**Background**

Data-room technicians fix equipment to the square-holed rails of 19-inch racks with small metal hardware that needs tools, pinches fingers and gets dropped. They need a tool-less rack mounting stud: a set that fastens in the rail, gives the equipment's ear something to hang on, and then clamps it. Four sets hold one unit.

**Goals**

- Fit, clamp and remove everything by hand, from the front aisle.
- Four sets carry a 20 kg unit. Some units are 1U high and hang by their ears alone, with their mass centred 150 mm behind the rail.
- With no equipment on it, whatever is already in the rail stays there against a 5 N pull.
- A technician who prefers tools can tighten it with a 10 mm socket or a size 2 type Z cross driver.

**Constraints**

- Rail: EIA-310 square holes, 9.5 mm nominal and 9.2 to 9.89 mm in practice, in sheet 1.2 to 2.2 mm thick.
- Neighbouring units put sets in holes only 12.7 mm apart, one above the other.
- Equipment ears: 1 to 4 mm thick, with level slots for M6, 6.4 mm wide or more.
- Reach: at most 40 mm in front of the rail, for the rack's door, and 20 mm behind its front face.
- Use: indoors, 10 to 40 °C, under steady load for years. Equipment has its own earth lead, so the set need not conduct.
- Volume: 2,000,000 sets a year.
- Maker: a plastics moulder. Its moulds have two halves with no side slides, and it has no unscrewing cores.

The designer's answer:

## What hangs on one stud

Distances along the axis are from the rail's front face.

- **Weight:** 20 × 9.81 / 4 = 49 N, downward on each stud.
- **Pull:** a 1U unit hung by its ears tips about the ear's upper edge, 38.1 mm above the lower holes. Each lower stud is pulled with 196 × 150 / (2 × 38.1) = 386 N. I use 390 N.
- **Clamp:** fingers give perhaps 0.5 N·m. With a torque factor of 0.28, that is 500 / (0.28 × 6) ≈ 300 N.

The pull decides the hook. The spread of hole sizes and rail thicknesses decides nearly everything else.

## Three choices: hook, lock and clamp

| Choice | Taken | Alternative | Why the alternative loses |
|---|---|---|---|
| Grip behind the rail | One solid shoulder, with one sprung leg opposite | Two sprung legs | Each leg takes 195 N. Round a U 1.4 thick and 6.2 wide, 5.6 between its arms' centres, that is 195 × 5.6 / 2.03 ≈ 540 MPa |
| Keeping the leg open | A washer with prongs that fill the gap behind the leg | The leg's own spring | It presses with an estimated 4 N, so a fingertip could release it |
| Clamping | M6 × 1 thread and nut | Half-turn cam | Ears and rails vary by 4 mm together. Over half a turn at 9.0 mean diameter, that is a 16° slope, and at friction 0.2 anything over 11° backs off. The thread's lead is 3.4° |

This makes three pieces: stud, lock washer and thumb nut. The spring loop lies level in the rack, so the ear's weight goes into the solid sides of the block and not into the spring.

## Getting a hook through a 9.2 mm hole

The block is 8.9 wide, which leaves 0.3 in the smallest hole, and its flat sides stop the stud turning. The shoulder stands 1.5 above the block. The user hooks it behind one edge at a slant, then swings the stud square. A ramp on the leg rides over the opposite edge and closes the U.

The free span over the two seats is 10.3, so the leg still presses by 0.4 in a 9.89 hole. Behind the seat is a barb 0.8 high. A keel under the block stops the leg after 3.0 mm of travel at its toe, to spare the bend. Passing a 9.2 hole takes nearly all of that, at an estimated strain of 1.3%. Both figures are to be tested, as is whether the bend bears that strain.

The flange is 11.2 wide and overlaps the rail at both sides of the hole. The toe lies on the rail's face at the leg's side.

## One grip for rails from 1.2 to 2.2

From flange to shoulder is 2.3, so a 2.2 rail enters. On a thin rail the shoulder would hang loose. The nut therefore draws the stud forward through the washer.

The washer is 3.0 thick, with a channel 2.2 deep for the 1.0 flange. That allows 1.2 of draw, and shoulder and washer can close to 1.1.

## A washer that clicks on and blocks the leg

Two prongs reach 2.8 behind the rail's face, between block and leg. In a 9.5 hole they leave an estimated 0.5 of the barb hooked.

The keel is 5.2 wide, and 6.2 over a catch on each side. Barbs on the prongs spread by 0.34 each to pass the catches. Only a web 0.8 thick joins the prongs, and it is their spring. The front ramps are shallow, about 24°, and the rear flanks 45°, so the washer goes on more easily than it comes off. The channel is off centre, so the washer goes home one way round only.

## Room for a neighbour

In 9.89 holes, two studs 12.7 apart can come within 12.7 − (9.89 − 8.9) ≈ 11.7 of each other. A 12.6 collar or a 12.4 washer would touch its neighbour there, so the collar is 11.4, and washer and flange are 11.2. A nut shifts by about 0.05 on its thread and a washer by 0.1 on the keel, which leaves at least 0.2 between neighbours. The hexagon's corners are cut to 11.2, inside the collar.

This costs bearing width. With the stud against one edge of a 9.89 hole, the flange overlaps the opposite edge by only (11.2 − 8.9) / 2 − 0.99 = 0.16. That lies within the R0.2 on the flange's edge, so it hardly bears there.

## Carrying the ear

A plain 6.2 shank carries the ear, 0.2 under the narrowest slot. With 49 N at the shank's outer end, 4.8 from the flange, bending is 49 × 4.8 / 22 ≈ 11 MPa.

Under a 4 mm ear the nut's face is 7.0 from the rail. Its thread is full from 5.0 further out, and the stud's full thread ends at 20.2, so 8.2 mm engages. At 390 N the thread's shear is about 9 MPa, counting only the 65% of each turn that the stud's two flats leave. Tension in the core is 390 / 17.5 ≈ 22 MPa. But the shoulder holds about 5 off the axis, so the nut bears harder on that side and the core bends too: by up to 390 × 5 / 10.5 ≈ 190 MPa, less whatever friction and the leg take.

The nut's 4.0 deep mouth takes the shank's end when the ear is thin.

The shoulder is heavily loaded too. The throat behind its root is 3.2 thick and 8.9 wide, and the rail pushes about 2 mm off its middle. Bending is 390 × 2 / 15 = 52 MPa, and direct tension adds 10, so about 60 MPa in all. The root has R0.4, and the block is relieved there to give the rail's edge more room.

## Two-part moulds for all three

| Piece | Material | Process | What it asks of the shape |
|---|---|---|---|
| Stud | PA6-GF30, for stiffness with enough stretch for the U | Injection moulded, parted through the axis in the loop's plane | Hook and leg are one outline along the pull, with 0.5° draft each way; the two halves form the thread; a 1.7 round pad on the leg takes an ejector |
| Lock washer | PP, which lets the thin web flex | Injection moulded, drawn along the hole | Channel, pocket and prongs open to the back; a pin from the front forms the barbs through a groove with 3° walls; 1° draft elsewhere |
| Thumb nut | PA6-GF30 | Injection moulded along its axis, then tapped M6 | 0.5° draft on hexagon and flutes, about half that on the cut corners; flutes run out at the domed end; the cored hole is 21 deep, tapped to 19.5 |

At 2,000,000 of each a year, moulding suits every piece. Tapping is the one second operation, because there are no unscrewing cores. Nothing is bought in yet; the stud's steel piece, set out under the weak spots, will be.

## Order at the rack

The factory only counts and bags the pieces.

1. Hook the stud's shoulder into the hole and swing it square until the leg snaps out.
2. Push the washer along the shank until it clicks.
3. Hang the ear on the shank.
4. Spin the nut on and tighten it.

To remove it, reverse the order, then press the toe inward and swing the stud out. Going in or coming out, any unit that hangs by its ears alone is held up by a second person behind the rack while its lower nuts are off, or it tips off the studs.

## Check against the brief

The model that follows still lacks a tether against drops, and one change set out under the weak spots, to the stud's material. That change must be in before release.

| Target | Verdict |
|---|---|
| By hand, from the front | Missed for units that hang by their ears alone: pressing the ears home at the lower holes would take 2 × 386 ≈ 770 N, so a helper holds the unit from behind. This stays open: the buyer has yet to say whether a helper will do, or a support must be added behind. For the rest, layout allows it; finger forces to be tested |
| Holes 9.2 to 9.89 | Block fits (8.9 in 9.2) and seats press when new (10.3 over 9.89): met. Press after years held bent: to be tested. Swinging into a 9.2 hole: to be tested |
| Rails 1.2 to 2.2 | Met: the grip opens to 2.3 and closes to 1.1 |
| Ears 1 to 4 thick, 6.4 slot | Met: 6.2 shank, at least 8.2 of full thread |
| 20 kg on four, weight | Missed for years of load. The shank takes the weight at 11 MPa, but the 300 N clamp also puts 60 × 300 / 390 ≈ 46 MPa on the shoulder at first, and could bend the core by up to 300 × 5 / 10.5 ≈ 140 MPa. To be tested on the changed stud, also over years |
| 20 kg hung by its ears alone | Missed for years of load, and by the sum for a short pull too: the core sees up to 190 + 22 ≈ 210 MPa, and PA6-GF30 breaks at about 180 even dry. To be tested on the changed stud |
| 5 N pull on an empty rail | Estimated 6 to 7 N; to be tested |
| Sets 12.7 apart | Met: at least 0.2 stays free between neighbours, even in 9.89 holes |
| 10 mm socket, size 2 cross | Cross: drawn 5.3 across and 2.9 deep; its fit isn't shown until gauged to ISO 4757. Socket: met on a set that stands alone, as the hexagon is 10.0 or less from 5.3 above the collar. Missed for many sockets beside a neighbour 12.7 away: with both studs low in their holes, the socket must be under 14.2 outside. The cross driver is meant to serve there; whether that is enough is a question to the buyer, not yet answered. Tools can exceed the fingers' 0.5 N·m, so a torque limit must be worked out |
| 40 in front, 20 behind | Met: 3 + 4 + 26 = 33, and 16 |
| Indoors, 10 to 40 °C | Not shown: leg, washer and nut's thread have still to be worked out for years of load at 40 °C, with the PA6 damp, and the snaps tried at 10 °C |
| No drops or pinched fingers | Drops: missed, as the pieces are loose. A nut kept on the stud would bar the ear, so a tether that lets the ear on must be worked out for all three. Pinching: to be tested |
| 2,000,000 a year, two-part moulds | Moulds: met by the shapes as modelled. Volume: not shown; cavities and cycle times have to be worked out and output tested, also with steel pieces loaded into the stud's mould |

Weak spots, of which the first must change and the rest are still open:

- **Shoulder and core.** PA6-GF30 will not hold 60 MPa for years, and the local peak at the root is estimated at 160 MPa. Bending could break the thread's core sooner. Either break can drop the unit, and no moulding resin holds the core's load for years. Thread, block and shoulder must become one steel piece with the leg moulded on, which adds a bought-in part. How that piece is made, and how the leg's arm is keyed to it, has still to be worked out; the leg's hold on the steel is then to be tested. Until then the stud may carry no unit in service, even one with rear support, as the clamp alone could bend the core by up to 140 MPa.
- **Largest hole.** In a 9.89 hole only an estimated 0.14 of the barb stays hooked with the washer home. The shoulder still holds the other side. What moulding tolerances leave of the 0.14 must be worked out before release; if too little, the barb must grow, and the leg's travel with it.
- **Creep.** If the washer's rim beside the shoulder takes all the clamp, it sees 300 / 23 ≈ 13 MPa. Polypropylene creeps at that, so nuts may need retightening. Unless the buyer allows that, the washer needs a resin that creeps less.
- **Nut's end.** Only 0.6 mm is left between the cross recess and the point of the hole. If a driver's push breaks it in tests, the nut must be made longer.

design.py (build123d, millimetres) builds the pieces and their assembly, and ends with product, the parts list, where each made piece names the folder of its shop programs. Its other words: bodies: what moves as one, the first standing still; joints: a tree, each at 0 in the pose drawn; after: joints that move first; holds_by: the pair that keeps a setting, or hand, or load; stops: copies that meet at the end of a range; order: each copy with the way it comes from, and how far; show: about six seconds of the product at work; stands: false if it is held, hung or bolted down; mounted: what a wall, door or bench holds; comes_out: pulls right out; part_of: the larger machine; limbs: a latch, tab or flap that bends as part of its piece; yearly: how many are made in a year; spec: the ratings, loads, sizes and flows of such a product; tools: tool points with their payload.

FILE: design.py
"""Tool-less rack mounting stud: a clip-in stud, a lock washer and a thumb nut."""
from math import radians, tan

from build123d import *

# On stud and washer x = 0 is the rail's front face; on the nut it is the bearing face.

DRAFT, WASHER_DRAFT = 0.5, 1

# Thread: ISO metric M6 x 1, class 6g (ISO 965), right-hand, with a flat along each side
THREAD_D, PITCH, FLANK = 6.0, 1.0, 30
CREST_D, ROOT_D, ROOT_LAND, THREAD_FLATS = 5.9, 4.75, 0.2, 4.5
TIP_X, THREAD_END_X, TIP_D, TIP_L = -21.5, -5.8, 3.4, 1.3
SHANK_D, SHANK_LEAD, STEP_X, BLEND_R, BLEND_Z = 6.2, 0.9, -2.1, 0.8, -1.0

# Stud: clips into the EIA-310 square hole, 9.5 (9.2 to 9.89), in rails 1.2 to 2.2 thick
BLOCK_W, FLANGE_W, LOOP_W = 8.9, 11.2, 6.2
BLOCK_TOP, BLOCK_BOTTOM, BLOCK_L = 4.5, -1.2, 3.2
FLANGE_T, FLANGE_R = 1.0, 0.3
GRIP, SHOULDER_Z, SHOULDER_END = 2.3, 6.0, 4.8
ROOT_R, RELIEF_L, RELIEF_DEEP = 0.4, 1.0, 0.25  # the shoulder's root is rounded, and sunk a little to clear the rail's edge
ARM_ROOT, THROAT_X, THROAT_R = (6.5, 5.5), 4.1, 3.2
WAIST_FROM, WAIST_TO = 3.5, 7.2
BEND_AT, BEND_R, BEND_T = Vector(12.5, 1.3), 2.1, 1.4
ARM_SLOPE, LEG_SLOPE = 7, 8
KNEE_OUT, KNEE_IN, HEEL = (7.5, -2.9), (7.2, -1.5), (5.0, -5.6)
SEAT_Z, SEAT_END, BARB = -5.8, 3.2, (3.6, -6.7)
TOE_FRONT, TOE_BACK, TOE_Z, TOE_TOP = -0.3, 0.5, -7.1, -5.1
HUMP = [(3.4, -4.9), (4.3, -3.6), (5.4, -3.6)]
PAD_AT, PAD_D, PAD_W = (4.6, -4.6), 1.7, 8.6
KEEL_Z, KEEL_FLAT, KEEL_L = -2.1, 1.4, 3.0
# Snap: the washer's prongs spread over a catch on each side of the keel, and close behind it
KEEL_W, CATCH_W, CATCH_FROM, CATCH_TO, CATCH_ANGLE = 5.2, 6.2, 0.1, 0.8, 45
CATCH_END = CATCH_TO + (CATCH_W - KEEL_W) / 2 / tan(radians(CATCH_ANGLE))

# Washer: under 11.7 wide, like flange and collar, as sets 12.7 apart (EIA-310) can each sit 0.5 off centre in a 9.89 hole
WASHER_H, WASHER_R, RIM_LEAD, PLAY = 14.6, 0.2, 0.3, 0.1
WASHER_T, WEB_T = 3.0, 0.8
WASHER_W, WASHER_HOLE, TOE_POCKET_W = 11.2, 6.5, 9.5
SINK_D, SINK_DEEP, SINK_ARC = 7.8, 0.4, 216
PRONG_L, PRONG_ROOT_Z, PRONG_TIP_Z, PRONG_TOP_Z, PRONG_R = 2.8, -3.8, -3.2, -1.5, 0.3
PRONG_SPAN, PRONG_TIP_SPAN, PRONG_LEAD_L, PRONG_LEAD_W = 8.5, 8.0, 0.8, 0.4
GROOVE_W, GROOVE_Z, GROOVE_DRAFT = CATCH_W + 2 * PLAY, KEEL_Z - PLAY, 3  # the mould's halves shut on each other along it
CHANNEL_DEEP = WASHER_T - WEB_T
# The nut can draw the stud this far into the washer: washer and shoulder close to 1.1, and squeeze every rail from 1.2 to 2.2
DRAW = CHANNEL_DEEP - FLANGE_T

NUT_L = 26.0
FLATS, HEX_AF, HEX_CORNERS = 6, 10.1, 11.2  # at the collar; drafted to 10.0 and under for a 10 mm socket (ISO 272)
COLLAR_D, COLLAR_T, COLLAR_R = 11.4, 2.5, 0.4
CONE_FROM, CAP_D, CAP_FROM, CAP_TO, CAP_R = 21.2, 9.4, 22.9, 24.7, 0.8
FLUTE_R, FLUTE_DEEP, FLUTE_FROM = 2.4, 0.5, 6.0
MOUTH_D, MOUTH_L, TAPPED_L, HOLE_L = 6.7, 4.0, 19.5, 21.0
TAP_DRILL, DRILL_POINT, CORE_TAPER = THREAD_D - PITCH, 1.5, 0.15
CROSS_D, CROSS_FOOT, CROSS_WING, CROSS_DEEP, CROSS_HEART = 5.3, 2.3, 1.03, 2.9, 2.6  # for a size 2 bit of ISO 4757 type Z
SLOT_DEEP, SLOT_TURN, SLOT_DRAFT = 2.0, 30, 1
SLOT_W = CROSS_WING + 2 * CROSS_DEEP * tan(radians(SLOT_DRAFT))

AXIS_Z, WASHER_X, NUT_X = WASHER_H / 2, -24.4, -30.8
# The stud's own frame is turned so that its spring leg lies along X
STUD_TURN = Rot(0, LEG_SLOPE, 0)


def on_bend(radius, angle):
    return BEND_AT + Vector(radius, 0).rotate(Axis.Z, angle)


def on_stud(x, z):
    """A point of the loop's plane, in the stud's own frame."""
    return (STUD_TURN * Pos(x, 0, z)).position


def groove_lean(x):
    """How far the draft has opened each wall of the washer's groove at x."""
    return (CATCH_TO - x) * tan(radians(GROOVE_DRAFT))


def threaded_end():
    """The stud's moulded thread, from its tip to the plain shank."""
    length, rim = THREAD_END_X - TIP_X, CREST_D / 2 + 0.05
    mouth = ROOT_LAND / 2 + (rim - ROOT_D / 2) * tan(radians(FLANK))
    with BuildPart() as groove:
        with BuildLine():
            Helix(PITCH, PITCH, ROOT_D / 2)
        with BuildSketch(Plane.XZ):
            Polygon((ROOT_D / 2, ROOT_LAND / 2), (ROOT_D / 2, -ROOT_LAND / 2), (rim, -mouth), (rim, mouth), align=None)
        sweep(is_frenet=True)
    with BuildPart() as rod:
        with BuildSketch(Plane.XZ):
            Polygon((0, 0), (TIP_D / 2, 0), (CREST_D / 2, TIP_L), (CREST_D / 2, length), (0, length), align=None)
        revolve(axis=Axis.Z)
        Box(THREAD_FLATS, 2 * THREAD_D, 2 * length, mode=Mode.INTERSECT)
        for turn in range(int(length / PITCH) + 1):
            with Locations((0, 0, (turn - 0.3) * PITCH)):
                add(groove.part, mode=Mode.SUBTRACT)
    return Plane.YZ.offset(TIP_X) * rod.part


def shank():
    """The plain shank: a lead-in for the ear, a blend into the flange, and a step up to the keel."""
    r, start, end = SHANK_D / 2, THREAD_END_X - SHANK_LEAD, 0.05 - FLANGE_T
    with BuildPart() as rod:
        with BuildSketch(), Locations((end, 0)):
            Rectangle(BLEND_R, r + BLEND_R, align=(Align.MAX, Align.MIN))
            with Locations((-BLEND_R, r + BLEND_R)):
                Circle(BLEND_R, mode=Mode.SUBTRACT)
        revolve(axis=Axis.X)
        split(bisect_by=Plane.XY.offset(BLEND_Z))
        with BuildSketch():
            Polygon((start, 0), (end, 0), (end, r), (THREAD_END_X, r), (start, r - SHANK_LEAD), align=None)
        revolve(axis=Axis.X)
        with BuildSketch(Plane.XZ):
            Polygon((STEP_X, -r), (end, -SHANK_D), (end, KEEL_Z + 0.1), align=None)
        extrude(amount=r, both=True, mode=Mode.SUBTRACT)
    return rod.part


def half_keel():
    """The rib under the block, which stops the leg and carries the washer's catches."""
    with BuildPart() as keel:
        with BuildSketch(Plane.XZ):
            with BuildLine():
                FilletPolyline((-FLANGE_T, 0), (-FLANGE_T, KEEL_Z), (KEEL_FLAT, KEEL_Z), (KEEL_L, BLOCK_BOTTOM - PLAY), (KEEL_L, 0),
                               radius=[0, 0, 1, 0, 0], close=True)
            make_face()
        extrude(amount=CATCH_W / 2, taper=DRAFT)
        with BuildSketch():
            Polygon((-FLANGE_T, 0), (-FLANGE_T, -KEEL_W / 2), (CATCH_FROM, -CATCH_W / 2), (CATCH_TO, -CATCH_W / 2),
                    (CATCH_END, -KEEL_W / 2), (KEEL_L, -KEEL_W / 2), (KEEL_L, 0), align=None)
        extrude(amount=SHANK_D, both=True, mode=Mode.INTERSECT)
    return keel.part


def make_stud():
    outer = BEND_R + BEND_T
    arm_out, leg_out = on_bend(outer, 90 - ARM_SLOPE), on_bend(outer, LEG_SLOPE - 90)
    arm_in, leg_in = on_bend(BEND_R, 90), on_bend(BEND_R, LEG_SLOPE - 90)
    keel, plain, thread = half_keel(), shank(), threaded_end()
    with BuildPart() as stud:
        # Flange, block, shoulder, U spring and barbed leg: one outline, drafted from the parting plane
        with BuildSketch(Plane.XZ):
            with BuildLine():
                FilletPolyline(arm_in, (THROAT_X, arm_in.Y - 0.3), (BLOCK_L, BLOCK_BOTTOM), (-FLANGE_T, BLOCK_BOTTOM),
                               (-FLANGE_T, BLOCK_TOP), (GRIP - RELIEF_L, BLOCK_TOP), (GRIP, BLOCK_TOP - RELIEF_DEEP),
                               (GRIP, SHOULDER_Z), (SHOULDER_END, SHOULDER_Z), ARM_ROOT, arm_out,
                               radius=[THROAT_R, 0.5, 0, FLANGE_R, 1, ROOT_R, 0.3, 3, 3])
                ThreePointArc(arm_out, on_bend(outer, 0), leg_out)
                FilletPolyline(leg_out, KNEE_OUT, HEEL, BARB, (SEAT_END, SEAT_Z), (TOE_BACK, SEAT_Z), (TOE_BACK, TOE_Z),
                               (TOE_FRONT, TOE_Z), (TOE_FRONT, TOE_TOP), *HUMP, KNEE_IN, leg_in,
                               radius=[2, 3, 0.2, 0.3, 0.2, 0.3, 0.3, 0.9, 0.8, 1.1, 0.8, 2])
                ThreePointArc(leg_in, on_bend(BEND_R, 0), arm_in)
            make_face()
        extrude(amount=FLANGE_W / 2)
        draft(stud.faces() - stud.faces().filter_by(Plane.XZ), Plane.XZ, DRAFT)
        # The flange lies on the rail at both sides of the hole; block and leg enter it, and the loop is narrower still
        past_nose = BEND_AT.X + 2 * outer
        with BuildSketch():
            with BuildLine():
                FilletPolyline((-GRIP, -FLANGE_W / 2), (0, -FLANGE_W / 2), (0, -BLOCK_W / 2), (WAIST_FROM, -BLOCK_W / 2),
                               (WAIST_TO, -LOOP_W / 2), (past_nose, -LOOP_W / 2), (past_nose, -FLANGE_W),
                               radius=[0, 0.2, FLANGE_R, 0, 4, 0, 0], close=True)
            make_face()
        extrude(amount=BLOCK_W, both=True, mode=Mode.SUBTRACT)
        with Locations((0, -BLOCK_W / 2, KEEL_Z)):
            Box(GRIP, FLANGE_W, FLANGE_W, align=(Align.CENTER, Align.MAX, Align.MAX), mode=Mode.SUBTRACT)
        # Round pad for an ejector pin
        with BuildSketch(Plane.XZ), Locations(PAD_AT):
            Circle(PAD_D / 2)
        extrude(amount=PAD_W / 2)
        add(keel)
        mirror(about=Plane.XZ)
        add(plain)
        add(thread)
    return Part([STUD_TURN * stud.solid()])


def make_washer():
    channel_low, channel_high, gap = BLOCK_BOTTOM - PLAY, BLOCK_TOP + PLAY, KEEL_W + 2 * PLAY
    floor = Plane.YZ.offset(-CHANNEL_DEEP)
    # A prong tapers seen from the side and from above; its tip is chamfered to ride up the catch
    with BuildPart() as prong:
        with BuildSketch(Plane.XZ):
            with BuildLine():
                FilletPolyline((0, channel_low), (0, PRONG_ROOT_Z - PLAY), (PRONG_L, PRONG_TIP_Z), (PRONG_L, PRONG_TOP_Z),
                               radius=[0, 0, 1.1, 0.5], close=True)
            make_face()
        extrude(amount=-WASHER_W / 2)
        with BuildSketch():
            with BuildLine():
                FilletPolyline((0, 0), (PRONG_L - PRONG_LEAD_L, gap / 2), (PRONG_L, gap / 2 + PRONG_LEAD_W), (PRONG_L, PRONG_TIP_SPAN / 2),
                               (0, PRONG_SPAN / 2), (0, WASHER_W / 2), (-WEB_T, 0), radius=[0, 0, 0, 0, PRONG_R, 0, 0], close=True)
            make_face()
        extrude(amount=-WASHER_H / 2, mode=Mode.INTERSECT)
        mirror(about=Plane.XZ)
    with BuildPart() as washer:
        # Plate, drafted both ways from the middle of the web
        with BuildSketch(floor.offset(-WEB_T / 2)) as plate:
            Rectangle(WASHER_W, WASHER_H)
        extrude(amount=WASHER_T - WEB_T / 2, taper=WASHER_DRAFT)
        extrude(plate.sketch, amount=-WEB_T / 2, taper=WASHER_DRAFT)
        fillet(washer.edges() - washer.edges().group_by(Axis.X)[2], WASHER_R)
        # Two prongs, which fill the gap between block and leg, so that the hook cannot close enough to leave the rail
        add(prong.part)
        # Channel for the stud's flange: off centre, so the washer fits one way round
        with BuildSketch(floor):
            with Locations((0, channel_low)):
                Rectangle(WASHER_W + 1, channel_high - channel_low, align=(Align.CENTER, Align.MIN))
            # Only the web joins the prongs, and it is their spring; the pocket under them takes the leg's toe
            Rectangle(gap, WASHER_H / 2, align=(Align.CENTER, Align.MAX))
            with Locations((0, PRONG_ROOT_Z)):
                Rectangle(TOE_POCKET_W, WASHER_H / 2, align=(Align.CENTER, Align.MAX))
        extrude(amount=CHANNEL_DEEP + PRONG_L, taper=-WASHER_DRAFT, mode=Mode.SUBTRACT)
        with BuildSketch(Plane.XZ), Locations((0, channel_high)):
            Polygon((0, 0), (0, RIM_LEAD), (-RIM_LEAD, 0), align=None)
        extrude(amount=WASHER_W / 2, both=True, mode=Mode.SUBTRACT)
        # Hole, sunk to clear the shank's blend
        with BuildSketch(floor.offset(-WEB_T)):
            Circle(WASHER_HOLE / 2 + WEB_T * tan(radians(WASHER_DRAFT)))
        extrude(amount=WEB_T, taper=WASHER_DRAFT, mode=Mode.SUBTRACT)
        with Locations(floor):
            Cone(WASHER_HOLE / 2 - PLAY, SINK_D / 2, SINK_DEEP, arc_size=SINK_ARC, rotation=(0, 0, 90 - SINK_ARC / 2),
                 align=(Align.NONE, Align.NONE, Align.MAX), mode=Mode.SUBTRACT)
        # Groove for the keel's catches: it leaves a barb at each prong's tip, and opens through the web
        for x, wide in ((-WASHER_T, GROOVE_W + 2 * groove_lean(-WASHER_T)), (CATCH_TO, GROOVE_W), (CATCH_END, gap)):
            with BuildSketch(Plane.YZ.offset(x)):
                Rectangle(wide, groove_lean(x) - GROOVE_Z, align=(Align.CENTER, Align.MAX))
        loft(ruled=True, mode=Mode.SUBTRACT)
    return washer.part


def make_nut(tapped=True):
    with BuildPart() as flute:
        Sphere(FLUTE_R, rotation=(0, 90, 0))
        with BuildSketch(Plane.YZ):
            Circle(FLUTE_R)
        extrude(amount=-NUT_L)
    with BuildPart() as nut:
        # Hexagon, which starts inside the collar's rounded edge and necks down to a domed cap
        with BuildSketch(Plane.YZ.offset(COLLAR_R - COLLAR_T)):
            RegularPolygon(HEX_AF / 2, FLATS, major_radius=False, rotation=30)
        extrude(amount=COLLAR_T - COLLAR_R - NUT_L, taper=DRAFT)
        with BuildSketch():
            with BuildLine():
                apex, rim = (-NUT_L, 0), (-CAP_TO, CAP_D / 2 - 0.05)
                FilletPolyline(apex, (0, 0), (0, HEX_CORNERS / 2), (-CONE_FROM, HEX_CORNERS / 2 - 0.1), (-CAP_FROM, CAP_D / 2), rim,
                               radius=[0, 0, 0, 0.8])
                TangentArc(apex, rim, tangent=(0, 1))
            make_face()
            fillet(vertices().sort_by_distance(rim)[0], CAP_R)
        revolve(axis=Axis.X, mode=Mode.INTERSECT)
        # Collar
        with BuildSketch():
            Rectangle(COLLAR_T, COLLAR_D / 2, align=(Align.MAX, Align.MIN))
            fillet(vertices().group_by(Axis.Y)[-1], COLLAR_R)
        revolve(axis=Axis.X)
        # A round-ended flute in each flat
        with Locations(Plane.YZ.offset(-FLUTE_FROM)), PolarLocations(HEX_AF / 2 - FLUTE_DEEP + FLUTE_R, FLATS):
            add(flute.part, rotation=(0, DRAFT - 90, 0), mode=Mode.SUBTRACT)
        # Mouth for the plain shank, and the cored hole
        with BuildSketch():
            Polygon((0, 0), (-HOLE_L - DRILL_POINT, 0), (-HOLE_L, TAP_DRILL / 2 - (0 if tapped else CORE_TAPER)),
                    (-MOUTH_L - PITCH, TAP_DRILL / 2), (-MOUTH_L, MOUTH_D / 2 - 0.05), (0, MOUTH_D / 2), align=None)
            if tapped:
                Rectangle(TAPPED_L, THREAD_D / 2, align=(Align.MAX, Align.MIN))
        revolve(axis=Axis.X, mode=Mode.SUBTRACT)
        # Cross recess, and a slot for a flat blade
        top = Plane.YZ.offset(-NUT_L).rotated((SLOT_TURN, 0, 0))
        for turn in (0, 90):
            for deep, across, wide in ((0, CROSS_D, SLOT_W), (CROSS_DEEP, CROSS_FOOT, CROSS_WING)):
                with BuildSketch(top.offset(deep)):
                    Rectangle(across, wide, rotation=turn)
            loft(mode=Mode.SUBTRACT)
        with BuildSketch(top):
            Rectangle(CROSS_HEART, CROSS_HEART)
        extrude(amount=CROSS_DEEP, taper=12, mode=Mode.SUBTRACT)
        with BuildSketch(top):
            Rectangle(COLLAR_D, SLOT_W)
        extrude(amount=SLOT_DEEP, taper=SLOT_DRAFT, mode=Mode.SUBTRACT)
    return nut.part


if __name__ == "__main__":
    assembly = Compound(children=[
        Location((0, 0, AXIS_Z)) * STUD_TURN.inverse() * make_stud(),  # Stud-1
        Location((WASHER_X, 0, AXIS_Z)) * make_washer(),  # Lock washer-1
        Location((NUT_X, 0, AXIS_Z)) * make_nut(),  # Thumb nut-1
    ])

WASHER_ON_RAIL = -WASHER_X
WASHER_HOME, NUT_HOME = WASHER_ON_RAIL + DRAW, 360 * (DRAW - WASHER_T - NUT_X) / PITCH
LEG_ROOT = on_bend(BEND_R + BEND_T / 2, LEG_SLOPE - 90)
LEG_IN_RAIL, LEG_SHUT = 4.5, 13  # degrees: seated in a 9.5 hole, and pressed in to the keel
PRONGS, PRONG_SPREAD = {"near prong": -1, "far prong": 1}, 5.2  # degrees, to pass the catches
SPREAD, CLOSED = dict.fromkeys(PRONGS, PRONG_SPREAD), dict.fromkeys(PRONGS, 0)
product = {
    "name": "Tool-less rack mounting stud",
    "yearly": 2000000,
    # The rack's rail holds the stud; neither the rail nor the equipment's ear is part of the set
    "part_of": "19-inch rack", "stands": False, "mounted": ["Stud-1"],
    "pieces": {
        "Stud": {"folder": "stud", "material": "PA6-GF30", "finish": "#7a1f2b plastic"},
        "Lock washer": {"folder": "lock_washer", "material": "PP", "finish": "#f0e010 plastic"},
        "Thumb nut": {"folder": "thumb_nut", "material": "PA6-GF30", "finish": "black plastic",
                      "threads": [{"male": False, "d": THREAD_D, "pitch": PITCH, "from": [-MOUTH_L, 0, 0], "to": [-TAPPED_L, 0, 0]}]},
    },
    "bodies": {"stud": ["Stud-1"], "washer": ["Lock washer-1"], "nut": ["Thumb nut-1"]},
    "joints": [
        # The washer clicks on as it reaches the rail, and pulls off with about 7 N; the nut's draw is the rest of the range
        {"name": "lock", "type": "slide", "on": "stud", "moves": "washer", "at": [0, 0, AXIS_Z], "axis": [1, 0, 0],
         "range": [0, WASHER_HOME], "after": SPREAD, "comes_out": True, "holds_by": ["Lock washer-1", "Stud-1"]},
        # A hand brings the nut the first 14 mm to the thread; in service an ear of up to 4 stops it short of the washer
        {"name": "clamp", "type": "screw", "on": "stud", "moves": "nut", "at": [THREAD_END_X, 0, AXIS_Z], "axis": [1, 0, 0], "pitch": PITCH,
         "range": [0, NUT_HOME], "after": {"lock": WASHER_HOME}, "comes_out": True},
    ],
    "limbs": [
        # The whole U bends, not only the leg's root
        {"name": "leg", "of": "Stud-1", "at": [LEG_ROOT.X, 0, AXIS_Z + LEG_ROOT.Y], "axis": [0, 1, 0], "range": [0, LEG_SHUT],
         "box": [on_stud(TOE_FRONT, TOE_Z) - (0.3, BLOCK_W, 1), on_stud(LEG_ROOT.X, LEG_ROOT.Y) + (0, BLOCK_W, BEND_T / 2 + 0.1)]},
        # A prong swings out about its foot; it is the web between the prongs that bends
        *[{"name": name, "of": "Lock washer-1", "at": [WASHER_X - WASHER_T + WEB_T / 2, side * KEEL_W / 2, AXIS_Z + KEEL_Z],
           "axis": [0, 0, side], "range": [0, PRONG_SPREAD],
           "box": [[PLAY / 2, min(0, side * WASHER_W), -WASHER_H], [PRONG_L + PLAY, max(0, side * WASHER_W), 0]]}
          for name, side in PRONGS.items()],
    ],
    "stops": [{"joint": "lock", "at": WASHER_HOME, "between": ["Lock washer-1", "Stud-1"]},
              {"joint": "clamp", "at": NUT_HOME, "between": ["Thumb nut-1", "Lock washer-1"]}],
    "order": [{"put": ["Stud-1"]},
              {"put": ["Lock washer-1"], "from": [-1, 0, 0], "travel": 25},
              {"put": ["Thumb nut-1"], "from": [-1, 0, 0], "travel": 25}],

    # The leg closes to pass the rail and springs back onto its edge, the washer snaps on and locks it, and the nut runs on
    "show": [{"move": {"leg": LEG_SHUT}, "seconds": 0.8}, {"move": {"leg": LEG_IN_RAIL}, "seconds": 0.3},
             {"move": {"lock": WASHER_ON_RAIL - PRONG_L - PLAY}, "seconds": 1.1}, {"move": SPREAD, "seconds": 0.1},
             {"move": {"lock": WASHER_ON_RAIL}, "seconds": 0.3}, {"move": CLOSED, "seconds": 0.1},
             {"move": {"lock": WASHER_HOME, "clamp": NUT_HOME}, "seconds": 3.3}],
    # Four sets carry 20 kg, and the nut is not captive; in the rack the loop lies level, so the ear bears on the shank's side.
    "spec": {"mates": [["Stud-1", "EIA-310 square hole 9.5"]], "grams": 3.6, "rated_kg": 5,
             "loads": [{"on": "Stud-1", "newtons": 49, "way": [0, 1, 0], "at": [-WASHER_T - 1, -SHANK_D / 2, AXIS_Z]},
                       {"on": "Stud-1", "newtons": 390, "way": [-1, 0, 0], "at": [(TIP_X + THREAD_END_X) / 2, 0, AXIS_Z]}],
             # Nut, ear and washer come straight off; the stud itself is then swung out at a slant, its leg pressed in
             "swap": {"pull": [-1, 0, 0], "grip": "Thumb nut-1", "release": "leg", "tools": False, "undo": ["Thumb nut-1"]}},
}
